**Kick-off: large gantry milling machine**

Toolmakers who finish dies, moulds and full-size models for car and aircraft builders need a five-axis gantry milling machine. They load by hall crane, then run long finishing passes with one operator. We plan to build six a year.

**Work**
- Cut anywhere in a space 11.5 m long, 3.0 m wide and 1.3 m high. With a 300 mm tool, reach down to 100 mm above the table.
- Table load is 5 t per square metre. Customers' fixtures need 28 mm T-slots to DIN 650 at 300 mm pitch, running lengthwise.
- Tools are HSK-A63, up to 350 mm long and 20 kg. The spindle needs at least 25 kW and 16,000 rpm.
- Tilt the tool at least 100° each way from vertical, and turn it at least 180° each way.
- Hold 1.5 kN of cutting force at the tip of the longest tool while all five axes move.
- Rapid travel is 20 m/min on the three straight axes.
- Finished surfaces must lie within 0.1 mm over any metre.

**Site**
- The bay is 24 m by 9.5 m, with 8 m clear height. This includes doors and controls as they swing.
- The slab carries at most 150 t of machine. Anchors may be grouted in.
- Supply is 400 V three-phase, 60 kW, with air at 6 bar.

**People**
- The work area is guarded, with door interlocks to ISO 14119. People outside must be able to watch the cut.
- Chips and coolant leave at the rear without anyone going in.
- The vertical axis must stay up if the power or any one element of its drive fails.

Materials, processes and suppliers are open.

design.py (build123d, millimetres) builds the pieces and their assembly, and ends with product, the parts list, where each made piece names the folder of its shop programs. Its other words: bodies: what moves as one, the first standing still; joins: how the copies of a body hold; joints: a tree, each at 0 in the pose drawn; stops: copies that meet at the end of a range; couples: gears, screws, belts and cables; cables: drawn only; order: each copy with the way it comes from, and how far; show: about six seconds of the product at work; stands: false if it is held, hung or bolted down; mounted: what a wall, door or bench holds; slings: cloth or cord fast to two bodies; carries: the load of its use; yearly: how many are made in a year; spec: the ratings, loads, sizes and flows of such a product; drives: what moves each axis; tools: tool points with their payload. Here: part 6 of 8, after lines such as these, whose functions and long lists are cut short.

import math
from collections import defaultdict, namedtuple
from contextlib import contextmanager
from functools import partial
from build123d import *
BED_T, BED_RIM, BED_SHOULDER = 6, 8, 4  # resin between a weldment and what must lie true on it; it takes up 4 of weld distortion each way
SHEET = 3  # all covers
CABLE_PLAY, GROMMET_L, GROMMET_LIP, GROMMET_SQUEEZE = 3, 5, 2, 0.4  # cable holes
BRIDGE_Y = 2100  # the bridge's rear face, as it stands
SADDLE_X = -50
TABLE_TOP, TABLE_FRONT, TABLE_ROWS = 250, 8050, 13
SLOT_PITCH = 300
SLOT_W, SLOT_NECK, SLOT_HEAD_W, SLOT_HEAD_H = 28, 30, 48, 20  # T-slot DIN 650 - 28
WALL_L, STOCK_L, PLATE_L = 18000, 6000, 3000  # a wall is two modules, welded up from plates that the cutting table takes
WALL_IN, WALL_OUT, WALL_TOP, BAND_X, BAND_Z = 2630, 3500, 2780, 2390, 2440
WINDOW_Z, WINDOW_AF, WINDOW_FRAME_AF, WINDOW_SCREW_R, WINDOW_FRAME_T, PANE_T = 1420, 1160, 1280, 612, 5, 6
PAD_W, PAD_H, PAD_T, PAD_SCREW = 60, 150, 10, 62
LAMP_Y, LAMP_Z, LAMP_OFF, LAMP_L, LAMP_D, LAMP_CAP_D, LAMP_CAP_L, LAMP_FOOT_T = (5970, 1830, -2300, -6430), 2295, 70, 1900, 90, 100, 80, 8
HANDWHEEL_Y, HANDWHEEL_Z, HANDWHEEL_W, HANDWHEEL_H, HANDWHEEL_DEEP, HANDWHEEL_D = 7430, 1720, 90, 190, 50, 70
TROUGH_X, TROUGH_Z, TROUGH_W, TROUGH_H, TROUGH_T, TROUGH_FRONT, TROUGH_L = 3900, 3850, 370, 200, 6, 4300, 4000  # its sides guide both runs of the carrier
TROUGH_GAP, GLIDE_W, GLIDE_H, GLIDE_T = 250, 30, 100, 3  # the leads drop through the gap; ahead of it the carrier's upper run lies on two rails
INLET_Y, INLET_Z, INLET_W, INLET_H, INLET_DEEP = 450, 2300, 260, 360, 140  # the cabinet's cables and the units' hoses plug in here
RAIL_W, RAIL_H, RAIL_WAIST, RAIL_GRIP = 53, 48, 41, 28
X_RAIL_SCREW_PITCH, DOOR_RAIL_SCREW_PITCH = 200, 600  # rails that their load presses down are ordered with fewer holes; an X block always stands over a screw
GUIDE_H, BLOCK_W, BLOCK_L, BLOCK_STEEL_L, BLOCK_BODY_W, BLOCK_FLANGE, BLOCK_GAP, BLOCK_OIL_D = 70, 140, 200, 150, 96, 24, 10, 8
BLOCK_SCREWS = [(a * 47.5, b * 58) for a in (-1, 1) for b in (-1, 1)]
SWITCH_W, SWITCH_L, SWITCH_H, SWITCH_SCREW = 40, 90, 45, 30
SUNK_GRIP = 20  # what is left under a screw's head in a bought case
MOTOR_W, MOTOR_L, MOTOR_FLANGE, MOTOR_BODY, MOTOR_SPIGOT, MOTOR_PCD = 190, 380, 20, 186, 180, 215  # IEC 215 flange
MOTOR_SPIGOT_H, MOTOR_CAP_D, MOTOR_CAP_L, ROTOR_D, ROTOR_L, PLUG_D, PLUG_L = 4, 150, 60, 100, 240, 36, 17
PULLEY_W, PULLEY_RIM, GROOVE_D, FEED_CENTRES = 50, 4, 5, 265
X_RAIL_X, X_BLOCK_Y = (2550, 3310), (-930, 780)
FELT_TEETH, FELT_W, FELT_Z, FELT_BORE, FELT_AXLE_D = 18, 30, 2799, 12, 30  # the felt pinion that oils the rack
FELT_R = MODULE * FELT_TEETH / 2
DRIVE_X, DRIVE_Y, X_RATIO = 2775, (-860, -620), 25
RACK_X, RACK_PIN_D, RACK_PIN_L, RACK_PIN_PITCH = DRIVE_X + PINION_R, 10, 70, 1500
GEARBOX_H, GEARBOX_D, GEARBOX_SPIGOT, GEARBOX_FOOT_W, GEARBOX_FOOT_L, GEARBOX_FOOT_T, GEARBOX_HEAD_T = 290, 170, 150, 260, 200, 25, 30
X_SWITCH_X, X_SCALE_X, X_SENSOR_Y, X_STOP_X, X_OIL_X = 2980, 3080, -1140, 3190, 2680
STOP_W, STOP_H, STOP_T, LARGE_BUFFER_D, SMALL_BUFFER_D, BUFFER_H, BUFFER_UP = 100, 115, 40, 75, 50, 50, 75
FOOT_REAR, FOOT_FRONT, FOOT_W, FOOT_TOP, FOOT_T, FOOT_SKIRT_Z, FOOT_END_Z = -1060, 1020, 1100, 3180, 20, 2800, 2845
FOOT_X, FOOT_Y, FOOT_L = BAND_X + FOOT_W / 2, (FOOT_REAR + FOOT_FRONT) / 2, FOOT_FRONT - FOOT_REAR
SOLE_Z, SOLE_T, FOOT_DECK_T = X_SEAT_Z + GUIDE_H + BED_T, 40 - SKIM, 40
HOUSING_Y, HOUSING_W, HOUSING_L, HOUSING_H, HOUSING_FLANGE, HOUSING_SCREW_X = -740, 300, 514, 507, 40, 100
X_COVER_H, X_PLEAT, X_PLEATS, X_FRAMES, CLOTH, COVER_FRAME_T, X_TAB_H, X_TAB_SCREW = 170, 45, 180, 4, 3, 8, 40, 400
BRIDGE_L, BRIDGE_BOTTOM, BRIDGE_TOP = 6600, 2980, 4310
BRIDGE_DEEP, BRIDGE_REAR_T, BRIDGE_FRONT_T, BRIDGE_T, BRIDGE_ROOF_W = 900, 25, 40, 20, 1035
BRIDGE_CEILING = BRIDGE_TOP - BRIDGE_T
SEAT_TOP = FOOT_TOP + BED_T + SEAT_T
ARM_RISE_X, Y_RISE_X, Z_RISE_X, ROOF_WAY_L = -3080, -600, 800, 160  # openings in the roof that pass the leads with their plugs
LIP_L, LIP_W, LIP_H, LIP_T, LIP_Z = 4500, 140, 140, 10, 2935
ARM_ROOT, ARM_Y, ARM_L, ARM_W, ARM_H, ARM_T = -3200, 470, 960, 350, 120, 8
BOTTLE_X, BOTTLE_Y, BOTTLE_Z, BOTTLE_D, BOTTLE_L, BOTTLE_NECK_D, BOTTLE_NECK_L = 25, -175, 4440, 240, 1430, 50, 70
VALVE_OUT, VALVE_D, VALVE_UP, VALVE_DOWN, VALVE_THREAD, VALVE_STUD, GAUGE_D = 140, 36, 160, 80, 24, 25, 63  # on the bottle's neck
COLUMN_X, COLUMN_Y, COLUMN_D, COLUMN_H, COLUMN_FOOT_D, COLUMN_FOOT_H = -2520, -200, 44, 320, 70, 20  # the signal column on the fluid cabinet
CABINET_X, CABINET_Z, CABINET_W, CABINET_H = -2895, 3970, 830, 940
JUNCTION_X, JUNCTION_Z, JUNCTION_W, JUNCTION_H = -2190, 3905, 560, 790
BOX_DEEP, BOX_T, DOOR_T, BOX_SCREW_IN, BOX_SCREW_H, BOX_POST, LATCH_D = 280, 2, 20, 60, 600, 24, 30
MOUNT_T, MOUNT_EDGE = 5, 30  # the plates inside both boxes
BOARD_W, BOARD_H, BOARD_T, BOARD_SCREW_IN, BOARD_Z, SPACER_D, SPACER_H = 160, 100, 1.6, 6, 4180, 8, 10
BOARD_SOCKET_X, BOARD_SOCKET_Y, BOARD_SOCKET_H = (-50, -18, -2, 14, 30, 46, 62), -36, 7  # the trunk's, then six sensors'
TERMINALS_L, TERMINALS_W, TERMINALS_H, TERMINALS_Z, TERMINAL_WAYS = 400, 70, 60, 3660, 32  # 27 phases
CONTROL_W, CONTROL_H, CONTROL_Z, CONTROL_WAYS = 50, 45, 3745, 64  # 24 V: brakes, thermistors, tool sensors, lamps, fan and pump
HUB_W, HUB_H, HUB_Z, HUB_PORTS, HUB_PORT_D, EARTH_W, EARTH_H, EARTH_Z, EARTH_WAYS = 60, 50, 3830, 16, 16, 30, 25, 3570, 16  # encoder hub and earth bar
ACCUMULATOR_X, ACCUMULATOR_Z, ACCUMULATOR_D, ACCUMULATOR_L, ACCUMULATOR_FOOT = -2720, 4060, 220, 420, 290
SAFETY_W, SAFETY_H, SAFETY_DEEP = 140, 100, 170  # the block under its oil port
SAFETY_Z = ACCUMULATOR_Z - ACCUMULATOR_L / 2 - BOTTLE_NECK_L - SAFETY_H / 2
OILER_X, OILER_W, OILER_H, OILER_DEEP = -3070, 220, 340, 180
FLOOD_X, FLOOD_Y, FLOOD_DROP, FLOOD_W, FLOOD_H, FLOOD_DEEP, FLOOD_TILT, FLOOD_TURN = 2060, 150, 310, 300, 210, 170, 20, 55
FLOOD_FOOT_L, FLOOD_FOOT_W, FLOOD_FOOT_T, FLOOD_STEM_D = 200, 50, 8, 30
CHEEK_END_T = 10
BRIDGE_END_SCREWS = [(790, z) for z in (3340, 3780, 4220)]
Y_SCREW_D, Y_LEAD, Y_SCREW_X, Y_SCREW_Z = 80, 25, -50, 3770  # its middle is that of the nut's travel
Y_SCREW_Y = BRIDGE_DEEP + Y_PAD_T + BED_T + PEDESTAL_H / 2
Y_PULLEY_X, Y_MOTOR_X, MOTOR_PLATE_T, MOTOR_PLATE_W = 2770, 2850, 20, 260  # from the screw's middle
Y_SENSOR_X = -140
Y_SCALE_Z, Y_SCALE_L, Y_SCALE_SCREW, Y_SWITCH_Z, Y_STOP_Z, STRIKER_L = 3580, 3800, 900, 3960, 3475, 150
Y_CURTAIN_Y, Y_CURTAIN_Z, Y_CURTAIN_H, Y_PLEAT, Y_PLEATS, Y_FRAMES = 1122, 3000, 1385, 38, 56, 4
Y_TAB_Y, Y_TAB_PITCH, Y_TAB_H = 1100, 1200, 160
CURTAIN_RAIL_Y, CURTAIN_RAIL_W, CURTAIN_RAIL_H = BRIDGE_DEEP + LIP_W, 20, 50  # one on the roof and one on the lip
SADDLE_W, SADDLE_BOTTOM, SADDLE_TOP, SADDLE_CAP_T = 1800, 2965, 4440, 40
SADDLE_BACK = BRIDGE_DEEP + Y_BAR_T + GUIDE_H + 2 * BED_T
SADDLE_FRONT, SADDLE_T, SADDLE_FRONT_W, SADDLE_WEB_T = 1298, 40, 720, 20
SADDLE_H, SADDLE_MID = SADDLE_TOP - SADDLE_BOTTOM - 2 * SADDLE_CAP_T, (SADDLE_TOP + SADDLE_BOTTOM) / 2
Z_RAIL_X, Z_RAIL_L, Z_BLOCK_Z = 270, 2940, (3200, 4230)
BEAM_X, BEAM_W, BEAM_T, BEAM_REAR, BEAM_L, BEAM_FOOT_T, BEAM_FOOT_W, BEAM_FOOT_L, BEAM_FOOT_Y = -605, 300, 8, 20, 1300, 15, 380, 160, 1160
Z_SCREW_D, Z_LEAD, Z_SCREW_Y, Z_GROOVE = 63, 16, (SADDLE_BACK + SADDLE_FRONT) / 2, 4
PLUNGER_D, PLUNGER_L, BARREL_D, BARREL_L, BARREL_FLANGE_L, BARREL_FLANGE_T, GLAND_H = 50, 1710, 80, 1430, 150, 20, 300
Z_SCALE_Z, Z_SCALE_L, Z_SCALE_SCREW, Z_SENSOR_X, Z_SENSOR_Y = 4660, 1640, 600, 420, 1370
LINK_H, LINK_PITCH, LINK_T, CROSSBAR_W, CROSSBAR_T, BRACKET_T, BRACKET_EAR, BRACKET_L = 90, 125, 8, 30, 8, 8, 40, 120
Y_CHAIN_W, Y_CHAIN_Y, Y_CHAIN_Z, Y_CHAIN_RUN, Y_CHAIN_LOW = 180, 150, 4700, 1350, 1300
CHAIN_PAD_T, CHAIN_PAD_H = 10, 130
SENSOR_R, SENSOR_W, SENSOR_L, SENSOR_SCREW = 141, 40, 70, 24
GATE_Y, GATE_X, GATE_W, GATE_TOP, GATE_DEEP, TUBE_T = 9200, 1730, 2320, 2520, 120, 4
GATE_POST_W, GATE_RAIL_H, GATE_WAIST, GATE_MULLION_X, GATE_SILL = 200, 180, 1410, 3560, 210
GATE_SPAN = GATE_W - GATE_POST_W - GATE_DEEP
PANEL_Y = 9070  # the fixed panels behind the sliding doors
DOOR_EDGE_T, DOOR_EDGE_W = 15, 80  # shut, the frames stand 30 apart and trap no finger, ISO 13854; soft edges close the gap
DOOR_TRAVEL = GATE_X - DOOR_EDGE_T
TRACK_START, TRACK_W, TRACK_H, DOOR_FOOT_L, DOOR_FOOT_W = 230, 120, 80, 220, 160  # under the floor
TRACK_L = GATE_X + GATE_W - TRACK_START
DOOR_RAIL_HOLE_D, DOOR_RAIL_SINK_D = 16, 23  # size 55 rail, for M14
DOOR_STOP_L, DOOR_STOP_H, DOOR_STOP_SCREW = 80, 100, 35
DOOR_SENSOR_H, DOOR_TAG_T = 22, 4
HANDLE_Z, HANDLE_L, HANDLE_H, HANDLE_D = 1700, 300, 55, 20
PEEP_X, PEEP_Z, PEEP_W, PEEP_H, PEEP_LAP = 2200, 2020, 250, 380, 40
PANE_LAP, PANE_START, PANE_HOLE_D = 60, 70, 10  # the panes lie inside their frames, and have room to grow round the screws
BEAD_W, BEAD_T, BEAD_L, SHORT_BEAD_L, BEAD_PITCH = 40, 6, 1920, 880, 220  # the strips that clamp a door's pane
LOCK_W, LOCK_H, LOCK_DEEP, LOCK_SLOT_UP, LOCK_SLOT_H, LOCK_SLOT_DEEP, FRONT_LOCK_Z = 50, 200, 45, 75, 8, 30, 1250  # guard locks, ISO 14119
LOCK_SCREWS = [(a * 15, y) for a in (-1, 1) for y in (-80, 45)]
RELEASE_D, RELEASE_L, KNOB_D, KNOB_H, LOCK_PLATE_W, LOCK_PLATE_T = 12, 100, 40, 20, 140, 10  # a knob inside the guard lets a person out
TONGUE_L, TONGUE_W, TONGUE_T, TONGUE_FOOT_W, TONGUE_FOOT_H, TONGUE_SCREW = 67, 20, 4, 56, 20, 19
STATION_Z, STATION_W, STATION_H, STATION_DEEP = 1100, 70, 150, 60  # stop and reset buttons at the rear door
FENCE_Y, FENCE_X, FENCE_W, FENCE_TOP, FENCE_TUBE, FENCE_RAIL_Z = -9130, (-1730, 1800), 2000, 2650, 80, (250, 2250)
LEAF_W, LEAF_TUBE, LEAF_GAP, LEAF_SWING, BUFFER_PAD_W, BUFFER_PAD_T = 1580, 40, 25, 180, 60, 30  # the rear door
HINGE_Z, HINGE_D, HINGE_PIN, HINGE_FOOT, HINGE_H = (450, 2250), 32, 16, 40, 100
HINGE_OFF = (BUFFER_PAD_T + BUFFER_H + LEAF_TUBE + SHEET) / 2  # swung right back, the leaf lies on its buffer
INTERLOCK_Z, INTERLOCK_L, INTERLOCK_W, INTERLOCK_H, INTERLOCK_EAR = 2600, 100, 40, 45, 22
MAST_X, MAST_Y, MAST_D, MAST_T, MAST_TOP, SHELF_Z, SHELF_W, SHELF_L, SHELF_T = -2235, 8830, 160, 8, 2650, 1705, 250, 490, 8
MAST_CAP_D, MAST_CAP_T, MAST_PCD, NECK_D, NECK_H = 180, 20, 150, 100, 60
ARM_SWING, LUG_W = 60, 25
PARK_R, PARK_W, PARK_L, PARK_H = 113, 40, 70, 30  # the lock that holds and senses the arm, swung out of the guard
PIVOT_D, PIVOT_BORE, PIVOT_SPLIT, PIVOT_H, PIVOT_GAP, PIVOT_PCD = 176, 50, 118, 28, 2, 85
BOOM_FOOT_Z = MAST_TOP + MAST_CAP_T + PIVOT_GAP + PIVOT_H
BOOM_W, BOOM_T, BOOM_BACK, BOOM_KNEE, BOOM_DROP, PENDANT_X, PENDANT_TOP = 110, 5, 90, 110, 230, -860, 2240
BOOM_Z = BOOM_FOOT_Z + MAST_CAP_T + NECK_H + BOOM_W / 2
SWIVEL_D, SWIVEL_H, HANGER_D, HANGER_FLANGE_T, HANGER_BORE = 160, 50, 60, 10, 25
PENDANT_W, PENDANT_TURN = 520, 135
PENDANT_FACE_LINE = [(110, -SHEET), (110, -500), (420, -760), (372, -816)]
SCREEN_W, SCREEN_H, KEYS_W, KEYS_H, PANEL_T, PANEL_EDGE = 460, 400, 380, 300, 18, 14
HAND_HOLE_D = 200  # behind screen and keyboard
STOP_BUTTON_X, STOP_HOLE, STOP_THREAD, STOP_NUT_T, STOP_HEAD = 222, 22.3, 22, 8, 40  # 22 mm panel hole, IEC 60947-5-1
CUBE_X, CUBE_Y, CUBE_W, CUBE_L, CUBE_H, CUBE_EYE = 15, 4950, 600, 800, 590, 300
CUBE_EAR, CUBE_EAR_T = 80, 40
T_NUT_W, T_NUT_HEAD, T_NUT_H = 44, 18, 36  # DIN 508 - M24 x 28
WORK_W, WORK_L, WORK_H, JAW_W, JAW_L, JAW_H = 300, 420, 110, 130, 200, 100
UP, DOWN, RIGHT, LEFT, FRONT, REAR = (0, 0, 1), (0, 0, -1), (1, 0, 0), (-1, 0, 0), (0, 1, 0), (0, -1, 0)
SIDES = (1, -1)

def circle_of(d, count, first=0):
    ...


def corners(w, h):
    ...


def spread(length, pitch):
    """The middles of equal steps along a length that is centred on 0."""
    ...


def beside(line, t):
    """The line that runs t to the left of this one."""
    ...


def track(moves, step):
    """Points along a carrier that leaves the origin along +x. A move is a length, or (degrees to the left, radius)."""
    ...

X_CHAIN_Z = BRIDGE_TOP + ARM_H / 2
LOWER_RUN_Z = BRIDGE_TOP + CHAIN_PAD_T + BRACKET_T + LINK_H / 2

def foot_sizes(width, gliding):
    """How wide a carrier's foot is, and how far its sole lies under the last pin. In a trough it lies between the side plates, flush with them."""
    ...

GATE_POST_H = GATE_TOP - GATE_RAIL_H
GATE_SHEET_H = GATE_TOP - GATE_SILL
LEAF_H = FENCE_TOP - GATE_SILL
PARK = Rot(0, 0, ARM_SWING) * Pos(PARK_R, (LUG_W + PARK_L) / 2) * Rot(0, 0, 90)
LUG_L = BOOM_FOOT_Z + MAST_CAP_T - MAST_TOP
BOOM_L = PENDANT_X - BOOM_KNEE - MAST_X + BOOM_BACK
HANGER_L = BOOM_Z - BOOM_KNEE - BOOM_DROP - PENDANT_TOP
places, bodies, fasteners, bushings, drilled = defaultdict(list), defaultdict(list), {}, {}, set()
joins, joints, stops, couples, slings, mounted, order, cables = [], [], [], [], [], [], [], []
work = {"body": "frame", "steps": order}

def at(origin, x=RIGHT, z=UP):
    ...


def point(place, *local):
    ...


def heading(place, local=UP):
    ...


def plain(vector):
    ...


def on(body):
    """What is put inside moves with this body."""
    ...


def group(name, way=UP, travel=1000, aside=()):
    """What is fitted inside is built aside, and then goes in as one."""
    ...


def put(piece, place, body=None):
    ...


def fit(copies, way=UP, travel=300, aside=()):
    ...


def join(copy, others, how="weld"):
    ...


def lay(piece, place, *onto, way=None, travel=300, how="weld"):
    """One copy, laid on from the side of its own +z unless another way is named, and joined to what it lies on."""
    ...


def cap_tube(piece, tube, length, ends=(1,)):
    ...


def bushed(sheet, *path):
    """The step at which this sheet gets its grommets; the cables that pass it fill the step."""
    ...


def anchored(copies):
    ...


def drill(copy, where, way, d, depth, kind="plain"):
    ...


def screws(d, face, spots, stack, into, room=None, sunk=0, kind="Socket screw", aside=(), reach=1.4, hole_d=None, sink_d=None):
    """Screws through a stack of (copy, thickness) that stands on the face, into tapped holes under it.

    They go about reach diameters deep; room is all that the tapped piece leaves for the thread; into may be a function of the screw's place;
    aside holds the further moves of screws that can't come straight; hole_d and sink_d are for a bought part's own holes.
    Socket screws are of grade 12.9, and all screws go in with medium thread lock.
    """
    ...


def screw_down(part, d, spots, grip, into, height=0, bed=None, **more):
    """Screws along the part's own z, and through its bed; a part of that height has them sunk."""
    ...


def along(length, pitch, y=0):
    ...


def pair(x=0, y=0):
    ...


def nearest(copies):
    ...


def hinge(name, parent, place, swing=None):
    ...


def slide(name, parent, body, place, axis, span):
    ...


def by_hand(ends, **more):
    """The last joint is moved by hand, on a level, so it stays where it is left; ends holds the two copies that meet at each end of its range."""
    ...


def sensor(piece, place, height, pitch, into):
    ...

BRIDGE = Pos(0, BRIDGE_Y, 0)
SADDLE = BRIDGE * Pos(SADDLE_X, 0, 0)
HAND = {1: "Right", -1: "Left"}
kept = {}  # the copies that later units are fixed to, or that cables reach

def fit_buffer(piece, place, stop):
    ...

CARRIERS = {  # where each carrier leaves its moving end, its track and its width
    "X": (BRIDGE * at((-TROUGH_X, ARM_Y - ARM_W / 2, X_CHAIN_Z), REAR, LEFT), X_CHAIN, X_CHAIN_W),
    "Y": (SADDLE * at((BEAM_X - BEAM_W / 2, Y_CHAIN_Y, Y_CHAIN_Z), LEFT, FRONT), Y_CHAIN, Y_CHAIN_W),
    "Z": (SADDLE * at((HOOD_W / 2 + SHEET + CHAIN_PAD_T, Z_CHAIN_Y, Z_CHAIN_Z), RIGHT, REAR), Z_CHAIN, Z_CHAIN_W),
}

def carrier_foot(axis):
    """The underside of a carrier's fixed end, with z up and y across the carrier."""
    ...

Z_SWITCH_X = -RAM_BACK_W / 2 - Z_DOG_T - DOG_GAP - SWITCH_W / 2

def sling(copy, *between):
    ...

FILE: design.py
def lay_wall_covers(side):
    wall, (foot_front, foot_rear) = kept["wall", side], kept["foot ends", side]
    runs = (("rear", BRIDGE_Y + FOOT_REAR, -WALL_L / 2, foot_rear, wall.ends[-1]), ("front", WALL_L / 2, BRIDGE_Y + FOOT_FRONT, wall.ends[1], foot_front))
    for run, start, end, first, last in runs:
        cover = sling(lay(f"Pleated way cover {run}", at((side * FOOT_X, start, WALL_TOP), RIGHT, REAR), way=UP), "frame", "bridge")
        for into, face in ((first, cover.place), (last, cover.place * Pos(0, 0, start - end) * Rot(0, 180, 0))):
            with on("bridge" if into in (foot_front, foot_rear) else "frame"):
                screws(6, face, [(s * X_TAB_SCREW, X_COVER_H + X_TAB_H / 2) for s in SIDES], [(cover, COVER_FRAME_T)], into)


def hang_curtain(side):
    """Its gliders slide onto both rails from the bridge's end, which a plate then closes."""
    inner, outer, outward = SADDLE_X + side * SADDLE_W / 2, side * BRIDGE_L / 2, (side, 0, 0)
    cover = sling(lay(f"Pleated way cover {HAND[side].lower()}", BRIDGE * Pos(min(inner, outer), Y_CURTAIN_Y, Y_CURTAIN_Z), way=outward, travel=BRIDGE_L / 2), "bridge", "saddle")
    with on("saddle"):
        screws(6, BRIDGE * at((inner, Y_TAB_Y, SADDLE_MID), UP, outward), pair(Y_TAB_PITCH / 2), [(cover, COVER_FRAME_T)], kept["saddle back"])
    cheek = lay("Curtain end plate", BRIDGE * at((outer - CHEEK_END_T * (side < 0), BRIDGE_DEEP, BRIDGE_BOTTOM), FRONT, RIGHT), way=outward)
    screws(6, BRIDGE * at((outer, Y_TAB_Y, SADDLE_MID), UP, (-side, 0, 0)), pair(Y_TAB_PITCH / 2), [(cover, COVER_FRAME_T)], cheek, CHEEK_END_T)
    rail_end = CURTAIN_RAIL_Y + CURTAIN_RAIL_W / 2, LIP_Z + LIP_H - CURTAIN_RAIL_H / 2
    for spots, into in ((BRIDGE_END_SCREWS, kept["end plate", side]), ([rail_end], kept["curtain rail", side])):
        screws(8, BRIDGE * at((outer, 0, 0), (0, side, 0), outward), [(side * y, z) for y, z in spots], [(cheek, CHEEK_END_T)], into)


def lay_carriers():
    ends = {"X": ("frame", kept["trough"], "bridge", kept["arm"]), "Y": ("bridge", kept["pad", "Y"], "saddle", kept["beam"]), "Z": ("bridge", kept["pad", "Z"], "ram", kept["hood pad"])}
    for axis, (still, bed, moving, bracket) in ends.items():
        place, _, width = CARRIERS[axis]
        ears, (foot_w, _) = (width + BRACKET_EAR) / 2, foot_sizes(width, axis == "X")
        with on(still):
            chain = sling(put(f"Cable carrier chain {axis}", place), still, moving)
            work["steps"].append({"put": [chain.name], "in_place": "threaded"})  # it is unrolled into its bed
            screws(6, carrier_foot(axis), corners(BRACKET_L / 2, foot_w - BRACKET_EAR), [(chain, BRACKET_T + 1)], bed, CHAIN_PAD_T - 1)
        with on(moving):
            screws(8, place * at((0, 0, 0), UP, RIGHT), corners(2 * ears, LINK_H / 2), [(chain, BRACKET_T)], bracket, CHAIN_PAD_T - 1)


# ================================================================ layout: guards, pendant and work
def guard_lock(place, into, walls):
    """A spring locks it and 24 V frees it. The rod of its release passes the walls, as (depth, thickness), to a knob inside the guard."""
    lock, way = lay("Guard lock", place), heading(place)
    screw_down(lock, 4, LOCK_SCREWS, SUNK_GRIP, into, LOCK_DEEP)
    for depth, t in walls:
        drill(into, point(place, 0, 0, -depth), way, RELEASE_D + 2, t)
    lay("Escape knob", place * at((0, 0, KNOB_H / 2 - RELEASE_L), RIGHT, DOWN), lock, how="press")
    return lock


def lock_tongue(place, into):
    screw_down(lay("Lock tongue", place), 4, pair(TONGUE_SCREW), TONGUE_T, into)


def clamp_pane(pane, face, spots, over, into):
    """Screws through a strip or sheet, given as (copy, thickness), and wide holes in the pane."""
    for x, y in spots:
        spot = point(pane.place.inverse() * face, x, y, 0)
        drill(pane, point(pane.place, spot.X, spot.Y, PANE_T), heading(pane.place), PANE_HOLE_D, PANE_T)
    screws(6, face, spots, [(None, PANE_T), over], into, kind="Button screw")


def stand_front_panel(side):
    with group(f"{HAND[side].lower()} front panel", FRONT, 500):
        ends = ("Front panel lock post", GATE_X + FENCE_TUBE / 2), ("Front panel post", GATE_X + GATE_W - FENCE_TUBE / 2)
        posts = anchored(fit([put(piece, at((side * x, PANEL_Y, GATE_TOP / 2), (side, 0, 0))) for piece, x in ends]))
        rails = [lay("Front panel rail", at((side * (GATE_X + GATE_W / 2), PANEL_Y, z), FRONT, RIGHT), *posts, way=FRONT) for z in (GATE_SILL + GATE_DEEP / 2, GATE_TOP - GATE_RAIL_H / 2)]
        sheets = []
        for k, post in enumerate(posts):
            cap_tube("Guard post cap", post, GATE_TOP)
            place = at((side * (GATE_X + (k + 0.5) * GATE_W / 2), PANEL_Y - FENCE_TUBE / 2 - SHEET, GATE_SILL + GATE_SHEET_H / 2), LEFT, FRONT)
            sheets.append(lay("Front guard window sheet" if side < 0 and k == 0 else "Front guard sheet", place, post, *rails, way=REAR))
        if side < 0:
            pane = lay("Front guard pane", at((-PEEP_X, PANEL_Y - FENCE_TUBE / 2 - SHEET - PANE_T, PEEP_Z), LEFT, FRONT), way=REAR)
            frame = lay("Front guard pane frame", pane.place * Pos(0, 0, -WINDOW_FRAME_T), way=REAR)
            spots = [(a * (PEEP_W + PEEP_LAP) / 2, b * (PEEP_H + PEEP_LAP) / 2) for a in (-1, 0, 1) for b in (-1, 0, 1) if a or b]
            clamp_pane(pane, pane.place, spots, (sheets[0], SHEET), frame)
        place = at((side * (GATE_X + FENCE_TUBE), PANEL_Y, FRONT_LOCK_Z), (0, side, 0), (side, 0, 0))
        kept["lock", side] = guard_lock(place, posts[0], [(0, TUBE_T), (FENCE_TUBE - TUBE_T, TUBE_T)])
    switch = lay("Door sensor", at((side * (GATE_X + FENCE_TUBE / 2), PANEL_Y + FENCE_TUBE / 2, GATE_SILL + GATE_DEEP / 2), UP, FRONT))
    screw_down(switch, 4, pair(SWITCH_SCREW), SUNK_GRIP - 2 * TUBE_T, posts[0], DOOR_SENSOR_H)

def hang_front_door(side):
    """It is built up beside its track, and then pushed onto the rail from the outer end."""
    def upright(piece, x, bottom, top, *onto):
        return lay(piece, Pos(side * x, GATE_Y, (bottom + top) / 2), *onto, way=FRONT)

    def level(piece, x, z, *onto):
        return lay(piece, at((side * x, GATE_Y, z), FRONT, RIGHT), *onto, way=FRONT)

    def face(x, out, z):
        return at((side * x, GATE_Y + out * GATE_DEEP / 2, z), (-out, 0, 0), (0, out, 0))

    name, middle = f"{HAND[side].lower()} door", at((side * (TRACK_START + TRACK_L / 2), GATE_Y, TRACK_H), (side, 0, 0))
    bed, = anchored([lay("Door track", middle * Pos(0, 0, -TRACK_H))])
    screw_down(lay("Door rail", middle), 14, along(TRACK_L, DOOR_RAIL_SCREW_PITCH), RAIL_GRIP, bed, RAIL_H, reach=2, hole_d=DOOR_RAIL_HOLE_D, sink_d=DOOR_RAIL_SINK_D)
    with on(name), group(name, (side, 0, 0), GATE_W):
        posts = [upright("Front guard post", GATE_X + GATE_POST_W / 2, GATE_SILL, GATE_POST_H), upright("Front guard short post", GATE_X + GATE_W - GATE_DEEP / 2, GATE_SILL, GATE_WAIST)]
        between = GATE_X + GATE_POST_W + GATE_SPAN / 2
        sill, waist = level("Front guard rail", between, GATE_SILL + GATE_DEEP / 2, *posts), level("Front guard waist rail", between, GATE_WAIST - GATE_DEEP / 2, *posts)
        mullion = upright("Front guard mullion", GATE_MULLION_X, GATE_WAIST, GATE_POST_H, waist)
        top = level("Front guard top rail", GATE_X + GATE_W / 2, GATE_TOP - GATE_RAIL_H / 2, posts[0], mullion)
        cap_tube("Front guard post cap", posts[1], GATE_WAIST - GATE_SILL)
        cap_tube("Front guard rail cap", top, GATE_W, SIDES)
        lay("Front guard apron", face(GATE_X + GATE_W / 2, 1, (GATE_SILL + GATE_WAIST) / 2), *posts, sill, waist)
        lay("Door handle", face(GATE_X + GATE_POST_W / 2, 1, HANDLE_Z), posts[0])
        feet = [lay("Door foot", at((side * x, GATE_Y, GATE_SILL), RIGHT, DOWN), sill) for x in (TRACK_START + TRACK_L - DOOR_FOOT_L / 2, TRACK_START + DOOR_TRAVEL + DOOR_FOOT_L / 2)]
        for foot in feet:
            rider = lay("Door block", Pos(foot.place.position.X, GATE_Y, TRACK_H), way=DOWN)
            screws(12, rider.place * at((0, 0, GUIDE_H), RIGHT, DOWN), BLOCK_SCREWS, [(rider, BLOCK_FLANGE)], foot)
        eye = (GATE_WAIST + GATE_POST_H) / 2
        pane = lay("Door pane", face(GATE_X + (GATE_W + PANE_START) / 2, -1, eye) * at((0, 0, PANE_T * (side < 0)), (side, 0, 0), (0, 0, side)), way=REAR)
        for x, z, member in ((between, GATE_WAIST - PANE_LAP / 2, waist), (GATE_X + GATE_W / 2, GATE_POST_H + PANE_LAP / 2, top), (GATE_X + GATE_POST_W / 2, eye, posts[0]), (GATE_MULLION_X, eye, mullion)):
            piece, length, turn = ("Short pane strip", SHORT_BEAD_L, 90) if z == eye else ("Long pane strip", BEAD_L, 0)
            place = face(x, -1, z) * Rot(0, 0, turn)
            clamp_pane(pane, place, along(length, BEAD_PITCH), (lay(piece, place * Pos(0, 0, PANE_T)), BEAD_T), member)
        lay("Door edge", at((side * GATE_X, GATE_Y - side * DOOR_EDGE_W / 2, GATE_SILL), (-side, 0, 0), (0, side, 0)), posts[0], way=(-side, 0, 0), how="glue")
        lock_tongue(face(GATE_X + FENCE_TUBE + LOCK_DEEP - LOCK_SLOT_DEEP / 2 + DOOR_TRAVEL, -1, FRONT_LOCK_Z + LOCK_SLOT_UP), waist)
        lay("Door tag", face(GATE_X + FENCE_TUBE / 2 + DOOR_TRAVEL, -1, GATE_SILL + GATE_DEEP / 2), sill, how="glue")
    buffers = []
    for turn, piece in ((0, "Small buffer"), (180, "Door damper")):
        with group(f"{name} stop {turn}", FRONT, 300):
            stop = lay("Door stop", middle * Rot(0, 0, turn) * Pos(TRACK_L / 2 + BUFFER_H + DOOR_STOP_L / 2, 0, 0))
            buffers.append(fit_buffer(piece, stop.place * at((-DOOR_STOP_L / 2, 0, DOOR_STOP_H - SMALL_BUFFER_D / 2), FRONT, LEFT), stop))
        screw_down(stop, 12, pair(y=DOOR_STOP_SCREW), DOOR_STOP_H, bed)
    slide(name, "frame", name, middle, (-side, 0, 0), (0, DOOR_TRAVEL))
    by_hand(zip(feet, buffers), **{"after": {"pendant arm": ARM_SWING}} if side < 0 else {})


REAR_HINGE = Pos(FENCE_X[1] + (HINGE_D - FENCE_W) / 2, FENCE_Y - FENCE_TUBE / 2 - SHEET - HINGE_OFF, 0)
REAR_LOCK_X = FENCE_X[0] + (FENCE_W + INTERLOCK_L) / 2


def stand_rear_guard(side, middle):
    step = (FENCE_W - FENCE_TUBE) / 2
    with group(f"{HAND[side].lower()} rear guard", REAR, 500):
        posts = anchored(fit([put("Rear guard switch post" if side < 0 < k else "Rear guard post", Pos(middle + k * step, FENCE_Y, FENCE_TOP / 2)) for k in (-1, 0, 1)]))
        for post in posts:
            cap_tube("Guard post cap", post, FENCE_TOP)
        sheets = kept["fence", side] = []
        for s, between in ((-1, posts[:2]), (1, posts[1:])):
            rails = [lay("Rear guard rail", at((middle + s * step / 2, FENCE_Y, z), FRONT, RIGHT), *between, way=REAR) for z in FENCE_RAIL_Z]
            sheets.append(lay("Rear guard sheet", at((middle + s * FENCE_W / 4, FENCE_Y - FENCE_TUBE / 2, (FENCE_TOP + GATE_SILL) / 2), RIGHT, REAR), *between, *rails))
        if side < 0:
            switch = lay("Door interlock", at((middle + FENCE_W / 2, FENCE_Y, INTERLOCK_Z), FRONT, RIGHT))
            screw_down(switch, 4, pair(y=(INTERLOCK_H + INTERLOCK_EAR) / 2), LAMP_FOOT_T, posts[2])
            inside, z = FENCE_Y + FENCE_TUBE / 2, GATE_SILL + LEAF_H / 2 - LOCK_SLOT_UP
            seat = lay("Lock plate", at((REAR_LOCK_X - FENCE_TUBE / 2, inside + LOCK_PLATE_T, z), RIGHT, REAR), posts[2], way=FRONT)
            kept["lock", 0] = guard_lock(at((REAR_LOCK_X, inside, z), RIGHT, REAR), seat, [(0, LOCK_PLATE_T)])
            kept["station"] = lay("Stop station", at((middle + step, inside, STATION_Z), LEFT, FRONT))
            screw_down(kept["station"], 4, pair(y=PAD_SCREW), SUNK_GRIP, posts[2], STATION_DEEP)
        else:
            for z in HINGE_Z:
                lay("Hinge pin half", REAR_HINGE * Pos(0, 0, z), sheets[0], way=REAR)
            pad = lay("Buffer pad", at((middle, FENCE_Y - FENCE_TUBE / 2 - SHEET, GATE_SILL + LEAF_H / 4), RIGHT, REAR), *sheets)
            kept["rear buffer"] = fit_buffer("Small buffer", pad.place * Pos(0, 0, BUFFER_PAD_T), pad)


def hang_rear_door():
    """It stands swung right back; in its own frame it reaches along -x, with the fence at +y."""
    leaf, y, x = REAR_HINGE * Rot(0, 0, LEAF_SWING), HINGE_OFF - LEAF_TUBE / 2, -LEAF_GAP - LEAF_W / 2
    with on("rear door"), group("rear door", UP, HINGE_H):
        stiles = fit([put("Rear door stile", leaf * Pos(x + s * (LEAF_W - LEAF_TUBE) / 2, y, GATE_SILL + LEAF_H / 2)) for s in SIDES])
        rails = [lay("Rear door rail" if k else "Rear door lock rail", leaf * at((x, y, GATE_SILL + LEAF_H / 2 + k * (LEAF_H - LEAF_TUBE) / 2), FRONT, RIGHT), *stiles, way=FRONT) for k in (-1, 0, 1)]
        sheets = [lay("Rear door sheet", leaf * at((x, y - LEAF_TUBE / 2, GATE_SILL + (k + 0.5) * LEAF_H / 2), RIGHT, REAR), *stiles, *rails[k:k + 2]) for k in (0, 1)]
        for z, sheet in zip(HINGE_Z, sheets):
            lay("Hinge eye half", leaf * Pos(0, 0, z), sheet, way=FRONT)
        lay("Door handle", leaf * at((x - (LEAF_W - LEAF_TUBE) / 2, y - LEAF_TUBE / 2 - SHEET, HANDLE_Z), RIGHT, REAR), sheets[1])
        tag, tongue = (leaf * at((REAR_LOCK_X - REAR_HINGE.position.X, HINGE_OFF, z), RIGHT, FRONT) for z in (FENCE_TOP - LEAF_TUBE / 2, GATE_SILL + LEAF_H / 2))
        lay("Door tag", tag, rails[2], how="glue")
        lock_tongue(tongue, rails[1])
    hinge("rear door", "frame", REAR_HINGE * Pos(0, 0, HINGE_Z[0]))
    by_hand([(stiles[1], kept["fence", -1][1]), (sheets[0], kept["rear buffer"])], range=[-LEAF_SWING, 0], lifts_off=True)


PENDANT = Pos(PENDANT_X, MAST_Y, PENDANT_TOP) * Rot(0, 0, PENDANT_TURN) * Rot(90, 0, 0)


def pendant_panel(k):
    """The middle of the pendant's upright face (0) or of its desk (1), with z outward and y upward."""
    a, b = (Vector(p) for p in beside(PENDANT_FACE_LINE, SHEET)[k:k + 2])
    return PENDANT * at((a + b) / 2, DOWN, Vector(UP).cross(b - a))


def hang_pendant():
    bend, cap, pivot = PENDANT_X - BOOM_KNEE, kept["mast cap"], Pos(MAST_X, MAST_Y, BOOM_FOOT_Z - PIVOT_H)
    inner, outer = fit([put("Arm swivel inner ring", pivot), put("Arm swivel outer ring", pivot, "pendant arm")])
    screws(8, pivot * Pos(0, 0, -PIVOT_GAP), circle_of(PIVOT_PCD, 6), [(inner, SUNK_GRIP)], cap, sunk=PIVOT_GAP + PIVOT_H - 1 - SUNK_GRIP)
    with on("pendant arm"), group("pendant", UP, 300):
        foot = lay("Boom foot", pivot * Pos(0, 0, PIVOT_H))
        lug = lay("Boom lug", at((MAST_X + MAST_CAP_D / 2, MAST_Y, MAST_TOP + LUG_L / 2), UP, RIGHT), foot)
        boom = kept["boom"] = lay("Boom", at((bend - BOOM_L / 2, MAST_Y, BOOM_Z), DOWN, RIGHT), foot, way=UP)
        cap_tube("Boom cap", boom, BOOM_L, [-1])
        knee = lay("Boom knee", at((bend + BOOM_KNEE / 2, MAST_Y, BOOM_Z - BOOM_KNEE / 2), (-1, 0, -1), (1, 0, -1)), boom)
        drop = lay("Boom drop", at((PENDANT_X, MAST_Y, BOOM_Z - BOOM_KNEE - BOOM_DROP / 2), LEFT, DOWN), knee)
        hanger = Pos(PENDANT_X, MAST_Y, PENDANT_TOP)
        collar = lay("Hanger collar", hanger * Pos(0, 0, HANGER_L - SWIVEL_H), drop, way=DOWN)
        tube = lay("Hanger tube", hanger * Pos(0, 0, HANGER_FLANGE_T), collar, way=DOWN)
        flange = lay("Hanger flange", hanger, tube, way=DOWN)
        back = kept["pendant back"] = lay("Pendant back", PENDANT, flange, way=DOWN)
        face = lay("Pendant face", PENDANT, way=heading(PENDANT, RIGHT))
        for z, s in ((PENDANT_W / 2, 1), (-PENDANT_W / 2 - SHEET, -1)):
            lay("Pendant side", PENDANT * Pos(0, 0, z), back, face, way=heading(PENDANT) * s)
        bushed(back, (0, 0, PENDANT_FACE_LINE[1][1] / 2), heading(PENDANT, RIGHT) * PENDANT_W)
        for piece, x in (("Emergency stop", STOP_BUTTON_X), ("Mode switch", -STOP_BUTTON_X)):
            place = lay(piece, pendant_panel(1) * Pos(x, 0, 0)).place
            drill(face, place.position, heading(place), STOP_HOLE, SHEET)
            fit([put("Stop button nut", place * Pos(0, 0, -SHEET - STOP_NUT_T))], -heading(place), STOP_HEAD, [heading(place, move) for move in ((-x, 0, 0), (0, 0, HAND_HOLE_D))])
        for k, (piece, w, h) in enumerate((("Operator screen", SCREEN_W, SCREEN_H), ("Operator keyboard", KEYS_W, KEYS_H))):
            panel = lay(piece, pendant_panel(k))
            drill(face, panel.place.position, heading(panel.place), HAND_HOLE_D, SHEET)
            screw_down(panel, 4, corners(w - 2 * PANEL_EDGE, h - 2 * PANEL_EDGE), LAMP_FOOT_T, face, PANEL_T)
    with on("pendant arm"):
        screws(8, foot.place, circle_of(MAST_PCD, 4, 45), [(foot, MAST_CAP_T)], outer)
    kept["park lock"] = sensor("Park lock", cap.place * Pos(0, 0, MAST_CAP_T) * PARK, PARK_H, SENSOR_SCREW, cap)
    hinge("pendant arm", "frame", pivot)
    by_hand([(lug, cap)] * 2, range=[0, ARM_SWING])


def set_work():
    place = Pos(CUBE_X, CUBE_Y, TABLE_TOP)
    lips, spots = Pos(0, CUBE_Y, TABLE_TOP - SLOT_NECK), corners(SLOT_PITCH, CUBE_L + CUBE_EAR)
    nuts = fit([put("Slot nut", lips * Pos(x, y, 0)) for x, y in spots], FRONT, TABLE_FRONT - CUBE_Y + CUBE_L)
    cube, neck = lay("Riser cube", place), T_NUT_H - T_NUT_HEAD
    screws(24, lips * Pos(0, 0, neck), spots, [(None, SLOT_NECK - neck), (cube, CUBE_EAR_T)], nearest(nuts), T_NUT_H, kind="Hexagon bolt")
    lay("Workpiece", place * Pos(0, 0, CUBE_H), cube, how="rests")  # the two side clamps squeeze it
    for side in SIDES:
        screw_down(lay("Side clamp", place * Pos(side * (WORK_W + JAW_W) / 2, 0, CUBE_H)), 16, pair(y=JAW_L / 3), JAW_H / 2, cube)


# ================================================================ cables and hoses
MULTICORE_D, TORQUE_CABLE_D, MOTOR_CABLE_D, TRUNK_D, SIGNAL_D = 28, 20, 14, 12, 8  # 4 x 16 or 16 x 2.5 mm2; 4 x 6; 4 x 2.5
MEDIUM_TRUNK_D = 24  # 12 x 2.5 or 60 x 1 mm2
BALANCE_HOSE_D, WATER_MAIN_D, HOSE_D, OIL_MAIN_D, OIL_LINE_D = 24, 20, 14, 6, 4  # bores of 16, 14 and 10 in the three hoses
AIR_HOSE_D, HANDWHEEL_CABLE_D = 22, 20
CABLE_BEND, CABLE_GAP = 3.2, 8  # radius in diameters where a lead lies still; room between neighbours for their grommets
X_LANE_GAP, ARM_STAGGER = 5, 8  # the X carrier's leads lie closer, so their holes in the arm stand high and low in turn
WATER, OIL, AIR, COOLANT, ORANGE = "#2a62b8 rubber", "#8a6a1c rubber", "#6fb7d9 rubber", "#3f7d4a rubber", "#d9661c rubber"
MOUNT_FACE = -BOX_T - MOUNT_T
ROWS = {  # the junction box's rows of leads: where they start (y, z), how far they loop out, z of their holes, where the first lies over the tray (y, z)
    "power": (MOUNT_FACE - TERMINALS_H, TERMINALS_Z + 15, -215, 4015, 280, 3797),
    "control": (MOUNT_FACE - CONTROL_H, CONTROL_Z + 15, -150, 3970, 260, 3823),
    "feedback": (MOUNT_FACE - HUB_H, HUB_Z, -110, 3925, 380, 3820),
    "signal": (MOUNT_FACE - SPACER_H - BOARD_T - BOARD_SOCKET_H, BOARD_Z + BOARD_SOCKET_Y, -100, 4060, 500, 3820),
}
FIRST_TERMINAL, LAST_TERMINAL = -150, 190  # clear of the diaphragms behind the box
MEDIA = {"air": SIGNAL_D, "release oil": SIGNAL_D, "clamp oil": SIGNAL_D, "coolant": HOSE_D, "water return": WATER_MAIN_D, "water feed": WATER_MAIN_D}
CARRIED = {  # what lies side by side in each carrier, with its diameter
    "X": {**MEDIA, "signal trunk": TRUNK_D, "feedback trunk": MOTOR_CABLE_D, "control trunk": MEDIUM_TRUNK_D, "spindle trunk": MULTICORE_D, "X motor trunk": MULTICORE_D,
          "Y Z A trunk": MEDIUM_TRUNK_D, "C trunk": TORQUE_CABLE_D},
    "Y": {"Y scale": SIGNAL_D, "Y switch": SIGNAL_D, "Z scale": SIGNAL_D, "Z switch": SIGNAL_D, "way oil": OIL_MAIN_D, "Right balance": BALANCE_HOSE_D, "Left balance": BALANCE_HOSE_D},
    "Z": {"C motor": TORQUE_CABLE_D, "spindle": MULTICORE_D, **dict.fromkeys(("spindle encoder", "A encoder", "C encoder", "fan", "Z brake"), SIGNAL_D), **MEDIA, "A motor": MOTOR_CABLE_D, "Z motor": MOTOR_CABLE_D},
}
FORK_WAYS = {  # x and y in the fork's hollow shaft
    "spindle": (10, 0), "water feed": (10, -24), "water return": (10, 24), "air": (29, -12), "release oil": (29, 12), "spindle encoder": (32, 0), "coolant": (-13, -4),
    "A motor": (-14, -20), "fan": (-5, -33), "A encoder": (-14, 24),
}
BUS_Y, BALANCE_Y, HOSE_Z, OIL_Z, OVER_TRAY_Z, FOOT_CABLE_Z, LANE = 320, 575, 3770, 3745, 3920, 3245, 26
FOOT_DROP_Y, SENSOR_ASIDE, UNDER_SOLE_Z, SENSOR_PLUG_Z = -200, 50, 2824, 2846
KERB_CROSS_X, KERB_CROSS_Z, ROOF_RUN_Y, ROOF_RUN_Z, SIDE_EXIT_Y, SIDE_EXIT_Z = (-1700, -300), 4444, 45, 4345, -245, 4200
WING_Y, SADDLE_GAP_Y, SADDLE_OIL_Y, CROSS_Y, CROSS_Z = 1270, 1248, 1238, 990, 4060
HOOD_TURN_X, HOOD_TURN_Y, BRANCH_Z, MANIFOLD_PITCH, SPREAD_Z, CHEEK_RUN_X = 520, 1500, 5680, 44, 3250, 287
TWIST_Z = 4300  # from here to the fork the leads hang free, and twist by 105 degrees a metre at most
FEED_Y, FEED_Z = 150, 2050  # where the supply passes through each wall
CONDUIT_X, CONDUIT_Z, SLACK_X = 2605, 2377, 2440
GAS_Z, GAS_RISE_X = 4270, -1850
AIR_HOSE = [(-5480, 2240), (-5400, 2050), (-3760, 1250), (-2400, 830), (-760, 470), (1240, 280), (3600, 330), (5900, 930), (7900, 1700), (8400, 2240)]  # y, z
LAMP_LOOPS = [[(2780, 2245), (2440, 1830), (1200, 1600), (270, 1830), (0, 2090)], [(880, 2245), (0, 2070), (-850, 2110), (-1350, 2245)], [(-3250, 2245), (-4300, 2120), (-5480, 2245)]]
HANDWHEEL_LOOP = [(4500, 2125), (4500, 1300), (5300, 420), (6300, 230), (6900, 450), (HANDWHEEL_Y, 1300), (HANDWHEEL_Y, 1625)]

Mark = namedtuple("Mark", "body at walls")
leads = defaultdict(list)


def via(body, frame, *spots):
    """Corners of a cable's way; a spot may name the walls, as (copy, thickness), that begin there."""
    return [Mark(body, point(frame, *spot[:3]), spot[3:]) for spot in spots]


def push_grommet(sheet, d, start, through):
    """Into a hole of this sheet, if the hole faces the way that the sheet's grommets come from."""
    body, step = bushings[sheet.name]
    out = Vector(step["path"][0]).normalized()
    if round(out.dot(through)):
        grommet = put(f"Cable grommet {d}", Plane(start + through * (out.dot(through) > 0), z_dir=out).location, body)
        step["put"].append(grommet.name)
        join(grommet, [sheet], "press")


def cable(d, marks, finish="black rubber", bend=CABLE_BEND):
    ways = [(b.at - a.at).normalized() for a, b in zip(marks, marks[1:])]
    for mark, way in zip(marks, ways):
        start = mark.at
        for copy, thickness in mark.walls:
            drill(copy, start, -way, d + CABLE_PLAY, thickness)
            if copy.name in bushings:
                push_grommet(copy, d, start, way * thickness)
            start += way * thickness
    bent = [0, *(k for k in range(1, len(ways)) if ways[k - 1].get_angle(ways[k]) > 1), len(ways)]
    through = [[marks[0].body, plain(marks[0].at), plain(ways[0])]]
    for before, k, after in zip(bent, bent[1:], bent[2:]):
        room = min((marks[k].at - marks[n].at).length * (0.9 if n in (0, len(ways)) else 0.49) for n in (before, after))
        short = min(bend * d * math.tan(math.radians(ways[k - 1].get_angle(ways[k]) / 2)), room)
        through += [[marks[k].body, plain(marks[k].at + way * s), plain(way)] for way, s in ((ways[k - 1], -short), (ways[k], short))]
    cables.append({"d": d, "finish": finish, "through": [*through, [marks[-1].body, plain(marks[-1].at), plain(ways[-1])]]})


def backward(marks):
    """The same way from its other end."""
    depths = [sum(thickness for _, thickness in mark.walls) for mark in marks]
    return [Mark(mark.body, mark.at + (marks[k + 1].at - mark.at).normalized() * depth if depth else mark.at, mark.walls[::-1]) for k, (mark, depth) in enumerate(zip(marks, depths))][::-1]


def lane_of(axis, name):
    """How far from a carrier's middle this lead lies."""
    gap = X_LANE_GAP if axis == "X" else CABLE_GAP
    widths, k = [d + gap for d in CARRIED[axis].values()], list(CARRIED[axis]).index(name)
    return sum(widths[:k]) + widths[k] / 2 - sum(widths) / 2


def from_junction(row, d, x_to):
    """Out of the junction box's back and along the tray in the bridge; gives the marks and the y and z they end at."""
    (y_start, z_start, y_loop, z_hole, y_first, z), before = ROWS[row], leads[row]
    sockets = {"signal": BOARD_SOCKET_X, "feedback": [x for x in spread(TERMINALS_L, TERMINALS_L / HUB_PORTS) if x > FIRST_TERMINAL]}
    x = sockets[row][len(before)] if row in sockets else sum(before) + d / 2 + len(before) * CABLE_GAP + FIRST_TERMINAL
    x, y = JUNCTION_X + x, y_first + sum(before) + d / 2 + 2 * len(before)
    before.append(d)
    box, back = kept["Junction box"]
    walls = (back, MOUNT_T), (box, BOX_T), (kept["rear"][0], BRIDGE_REAR_T)
    return via("bridge", BRIDGE, (x, y_start, z_start), (x, y_loop, z_start), (x, y_loop, z_hole), (x, MOUNT_FACE, z_hole, *walls), (x, y, z_hole), (x, y, z), (x_to, y, z)), y, z


def in_carrier(axis, lane, still, moving):
    """From a carrier's fixed end to its flange, lane to one side of its middle."""
    place, moves, _ = CARRIERS[axis]
    pins = track(moves, LINK_PITCH)[::-1]
    low = [pin for pin in pins if pin[1] < pins[0][1] + 1]
    return via(still, place, *((x, y, lane) for x, y in low)) + via(moving, place, *((x, y, lane) for x, y in pins[len(low):]))


def lane_y(axis, lane):
    return point(BRIDGE.inverse() * CARRIERS[axis][0], 0, 0, lane).Y


def to_inlet(name, z):
    """From inside the bridge through the arm and the X carrier to the connector box on the left wall."""
    lane = lane_of("X", name)
    x, inside, level = -TROUGH_X - lane, ARM_Y + lane + LANE / 2, X_CHAIN_Z + ARM_STAGGER * (-1) ** list(CARRIED["X"]).index(name)
    marks = via("bridge", BRIDGE, (ARM_RISE_X + 8 * LANE, inside, z), (ARM_RISE_X, inside, z), (ARM_RISE_X, inside, X_CHAIN_Z + LANE),
                (x, inside, level), (x, ARM_Y - ARM_W / 2 + ARM_T, level, (kept["arm"], ARM_T)), (x, ARM_Y - (ARM_W + LINK_H) / 2, level))
    marks += in_carrier("X", lane, "frame", "bridge")[-2::-1]
    gap, y = TROUGH_FRONT - TROUGH_L - TROUGH_GAP / 2, INLET_Y + INLET_W / 4
    return marks + via("frame", Pos(), (x, gap, marks[-1].at.Z), (x, gap, FOOT_TOP), (x, y, WALL_TOP), (x, y, INLET_Z - lane), (-WALL_OUT - PAD_T - INLET_DEEP, y, INLET_Z - lane))


def lay_trunks():
    for name, row in (("signal trunk", "signal"), ("feedback trunk", "feedback"), ("control trunk", "control"), ("spindle trunk", "power"), ("X motor trunk", "power"), ("Y Z A trunk", "power"), ("C trunk", "power")):
        marks, _, z = from_junction(row, CARRIED["X"][name], ARM_RISE_X + 20 * LANE)
        cable(CARRIED["X"][name], marks + to_inlet(name, z))

def to_sensor_shelf(side, x_unit, y):
    """From inside the bridge down through a foot, and under its sole to the side of a unit on the shelf."""
    x, low = side * (x_unit - SENSOR_ASIDE), FOOT_CABLE_Z + 20
    return via("bridge", BRIDGE, (x, y, low), (x, BRIDGE_REAR_T, low, (kept["rear"][1 + side], BRIDGE_REAR_T)), (x, FOOT_DROP_Y, low), (x, FOOT_DROP_Y, FOOT_TOP, (kept["deck", side], FOOT_DECK_T)),
               (x, FOOT_DROP_Y, SOLE_Z + SOLE_T, (kept["sole", side], SOLE_T)), (x, FOOT_DROP_Y, UNDER_SOLE_Z), (x, FOOT_REAR, UNDER_SOLE_Z), (x, X_SENSOR_Y, SENSOR_PLUG_Z),
               (side * (x_unit - SWITCH_W / 2), X_SENSOR_Y, SENSOR_PLUG_Z))


def into_cabinet(row, x, z, *further):
    marks, y, _ = from_junction(row, SIGNAL_D, x)
    cable(SIGNAL_D, marks + via("bridge", BRIDGE, (x, y, z), (x, BRIDGE_REAR_T, z, *cabinet_back()[::-1]), *further))


def wire_bridge():
    plug_z, plug_out = MOTOR_L - MOTOR_CAP_L / 2, MOTOR_CAP_D / 2 + PLUG_L
    for side in SIDES:
        back, x = (kept["rear"][1 + side], BRIDGE_REAR_T), side * (DRIVE_X + HOUSING_W / 2 - MOTOR_CABLE_D)
        for low, end in zip((FOOT_CABLE_Z + 35, FOOT_CABLE_Z), DRIVE_Y[::-1]):
            marks, y, _ = from_junction("power", MOTOR_CABLE_D, x)
            high = SOLE_Z + SOLE_T + GEARBOX_H + plug_z
            cable(MOTOR_CABLE_D, marks + via("bridge", BRIDGE, (x, y, low), (x, BRIDGE_REAR_T, low, back), (x, HOUSING_Y + HOUSING_L / 2 + SHEET, low, (kept["housing", side], SHEET)),
                                             (x, end, low), (x, end, high), (side * (DRIVE_X + plug_out), end, high)))
        for row, x in (("feedback", X_SCALE_X), ("signal", X_SWITCH_X)):
            marks, y, _ = from_junction(row, SIGNAL_D, side * (x - SENSOR_ASIDE))
            cable(SIGNAL_D, marks + to_sensor_shelf(side, x, y))
        x, y_lamp = side * (FLOOD_X + FLOOD_FOOT_W / 2), FLOOD_Y - FLOOD_FOOT_W
        marks, y, _ = from_junction("control", SIGNAL_D, x)
        cable(SIGNAL_D, marks + via("bridge", BRIDGE, (x, y, SEAT_TOP), (x, y_lamp, SEAT_TOP), (x, y_lamp, BRIDGE_BOTTOM + BRIDGE_T, (kept["bellies"][side], BRIDGE_T)), (x, y_lamp, BRIDGE_BOTTOM - FLOOD_DROP + FLOOD_H / 2.5)))
    x, top = -Y_MOTOR_X - plug_z, Y_SCREW_Z - FEED_CENTRES + plug_out
    marks, _, z = from_junction("power", MOTOR_CABLE_D, x)
    cable(MOTOR_CABLE_D, marks + via("bridge", BRIDGE, (x, BRIDGE_DEEP - BRIDGE_FRONT_T, z, (kept["front"][0], BRIDGE_FRONT_T)), (x, Y_SCREW_Y, z), (x, Y_SCREW_Y, top)))
    high, out = CABINET_Z + OILER_H / 2 + 2 * MOUNT_EDGE, -OILER_DEEP / 2
    for row, x in (("signal", OILER_X), ("control", OILER_X + LANE)):
        into_cabinet(row, x, high, (x, out, high), (x, out, CABINET_Z + OILER_H / 2))
    x = ACCUMULATOR_X + ACCUMULATOR_D / 2
    into_cabinet("signal", x, SAFETY_Z, (x, out, SAFETY_Z), (ACCUMULATOR_X + SAFETY_W / 2, out, SAFETY_Z))
    x, z, roof = COLUMN_X - 2 * LANE, BRIDGE_CEILING - 2 * LANE, CABINET_Z + CABINET_H / 2
    into_cabinet("control", x, z, (x, COLUMN_Y, z), (COLUMN_X, COLUMN_Y, z), (COLUMN_X, COLUMN_Y, roof - BOX_T, (kept["Fluid cabinet"][0], BOX_T)), (COLUMN_X, COLUMN_Y, roof))


def cabinet_back():
    box, back = kept["Fluid cabinet"]
    return (back, 2 * MOUNT_T), (box, BOX_T), (kept["rear"][0], BRIDGE_REAR_T)


def into_saddle(marks, z, name):
    """Through the Y carrier and the beam, and down into the saddle's left wing."""
    lane, beam = lane_of("Y", name), (kept["beam"], BEAM_T)
    x, y = BEAM_X - lane, lane_y("Y", lane)
    marks = marks + via("bridge", BRIDGE, (Y_RISE_X, y, z), (Y_RISE_X, y, LOWER_RUN_Z)) + in_carrier("Y", lane, "bridge", "saddle")
    return marks + via("saddle", SADDLE, (BEAM_X - BEAM_W / 2, y, Y_CHAIN_Z, beam), (x, y, Y_CHAIN_Z), (x, WING_Y, Y_CHAIN_Z), (x, WING_Y, SADDLE_TOP + BEAM_FOOT_T + BEAM_T, beam),
                       (x, WING_Y, SADDLE_TOP, (kept["saddle top"], SADDLE_CAP_T))), x


def behind_saddle(x_from, x_to, z):
    """From one wing to the other, between the saddle and the bridge."""
    back = kept["saddle back"], SADDLE_T
    return [(x_from, SADDLE_BACK + SADDLE_T, z, back), (x_from, CROSS_Y, z), (x_to, CROSS_Y, z), (x_to, SADDLE_BACK, z, back)]


def through_web(side, y, z):
    """Inward from a wing."""
    return side * SADDLE_FRONT_W / 2, y, z, (kept["Saddle web", side], SADDLE_WEB_T)


def wire_saddle():
    top, back, under = (kept["saddle top"], SADDLE_CAP_T), (kept["saddle back"], SADDLE_T), SADDLE_TOP - SADDLE_CAP_T
    for name, z, end in (("Y scale", Y_SCALE_Z, Y_SENSOR_X), ("Y switch", Y_SWITCH_Z, Y_SENSOR_X), ("Z scale", CROSS_Z - 2 * LANE, Z_SENSOR_X), ("Z switch", under - 5 * LANE, Z_SWITCH_X)):
        marks, _, level = from_junction("feedback" if "scale" in name else "signal", SIGNAL_D, Y_RISE_X)
        marks, x = into_saddle(marks, level, name)
        if name.startswith("Y"):
            way = [(x + 3 * LANE, SADDLE_GAP_Y, z), through_web(-1, SADDLE_GAP_Y, z), (end, SADDLE_GAP_Y, z), (end, SADDLE_BACK + SADDLE_T, z, back), (end, SADDLE_BACK, z)]
        else:
            way = [*(behind_saddle(x, end, z) if end > 0 else ()), (end, Z_SENSOR_Y, z), (end, Z_SENSOR_Y, under, top), (end, Z_SENSOR_Y, SADDLE_TOP)]
        cable(SIGNAL_D, marks + via("saddle", SADDLE, (x, WING_Y, z), *way))


def pipe_balance():
    """A hose from the safety block to each cylinder: 39 l/min in rapid, at 3.2 m/s, loses 4 bar of 95. A gas pipe from the accumulator to the bottle."""
    y, block = -BOX_T - 2 * MOUNT_T - (ACCUMULATOR_D + LAMP_FOOT_T) / 2, SAFETY_Z - SAFETY_H / 2
    low, under = block - 4 * LANE, SADDLE_TOP - SADDLE_CAP_T - LANE
    for side in SIDES:
        x, run = ACCUMULATOR_X + side * LANE, BALANCE_Y - side * LANE / 2
        marks = via("bridge", BRIDGE, (x, y, block), (x, y, low), (x, -BOX_T - 2 * MOUNT_T, low, *cabinet_back()), (x, run, low), (x, run, OIL_Z), (Y_RISE_X, run, OIL_Z), (Y_RISE_X, run, OVER_TRAY_Z))
        marks, x = into_saddle(marks, OVER_TRAY_Z, f"{HAND[side]} balance")
        way = [(x, WING_Y, CROSS_Z), *behind_saddle(x, -x, CROSS_Z)] if side > 0 else [(x, WING_Y, under), (x, Z_SCREW_Y, Z_BLOCK_Z[1])]
        way += [(-side * x, Z_SCREW_Y, CROSS_Z), through_web(side, Z_SCREW_Y, CROSS_Z), (side * (Z_RAIL_X + BARREL_D / 2), Z_SCREW_Y, CROSS_Z)]
        cable(BALANCE_HOSE_D, marks + via("saddle", SADDLE, *way))
    x, neck = ACCUMULATOR_X, ACCUMULATOR_Z + ACCUMULATOR_L / 2 + BOTTLE_NECK_L
    high, outlet = neck + 2 * LANE, via("bridge", kept["valve"].place, (0, -VALVE_DOWN, VALVE_OUT), (0, GAS_Z - BOTTLE_Z, VALVE_OUT))
    cable(SIGNAL_D, outlet + via("bridge", BRIDGE, (GAS_RISE_X, y, GAS_Z), (GAS_RISE_X, y, high), (CABINET_X + CABINET_W / 2, y, high, (kept["Fluid cabinet"][0], BOX_T)), (x, y, high), (x, y, neck)), "steel")


def from_oil_pump(k, x_to):
    x, y, out = OILER_X + k * LANE, BUS_Y - (k + 2) * 2 * OIL_MAIN_D, -OILER_DEEP / 2
    return via("bridge", BRIDGE, (x, out, CABINET_Z - OILER_H / 2), (x, out, OIL_Z), (x, -BOX_T - 2 * MOUNT_T, OIL_Z, *cabinet_back()), (x, y, OIL_Z), (x_to, y, OIL_Z)), y


def pipe_foot_oil():
    """From the pump to a metering distributor on each foot, and on to its four blocks and the felt pinion."""
    under = SOLE_Z - BED_T - 4 * OIL_LINE_D
    for side in SIDES:
        marks, y = from_oil_pump(side, side * (X_OIL_X - SENSOR_ASIDE))
        cable(OIL_MAIN_D, marks + to_sensor_shelf(side, X_OIL_X, y), OIL)
        for end, y_block in zip((-1, 1), X_BLOCK_Y):
            for out, x_rail in zip((-1, 1), X_RAIL_X):
                port, y = side * (X_OIL_X + out * (2 - end) * OIL_LINE_D), FOOT_DROP_Y + end * 2 * SWITCH_L
                cable(OIL_LINE_D, via("bridge", BRIDGE, (port, X_SENSOR_Y + SWITCH_L / 2, under), (port, y, under), (side * x_rail, y, under), (side * x_rail, y_block - end * BLOCK_L / 2, under)), OIL)
        cable(OIL_LINE_D, via("bridge", BRIDGE, *((side * x, X_SENSOR_Y, SENSOR_PLUG_Z) for x in (X_OIL_X + SWITCH_W / 2, RACK_X - FELT_R - FELT_AXLE_D / 2))), OIL)
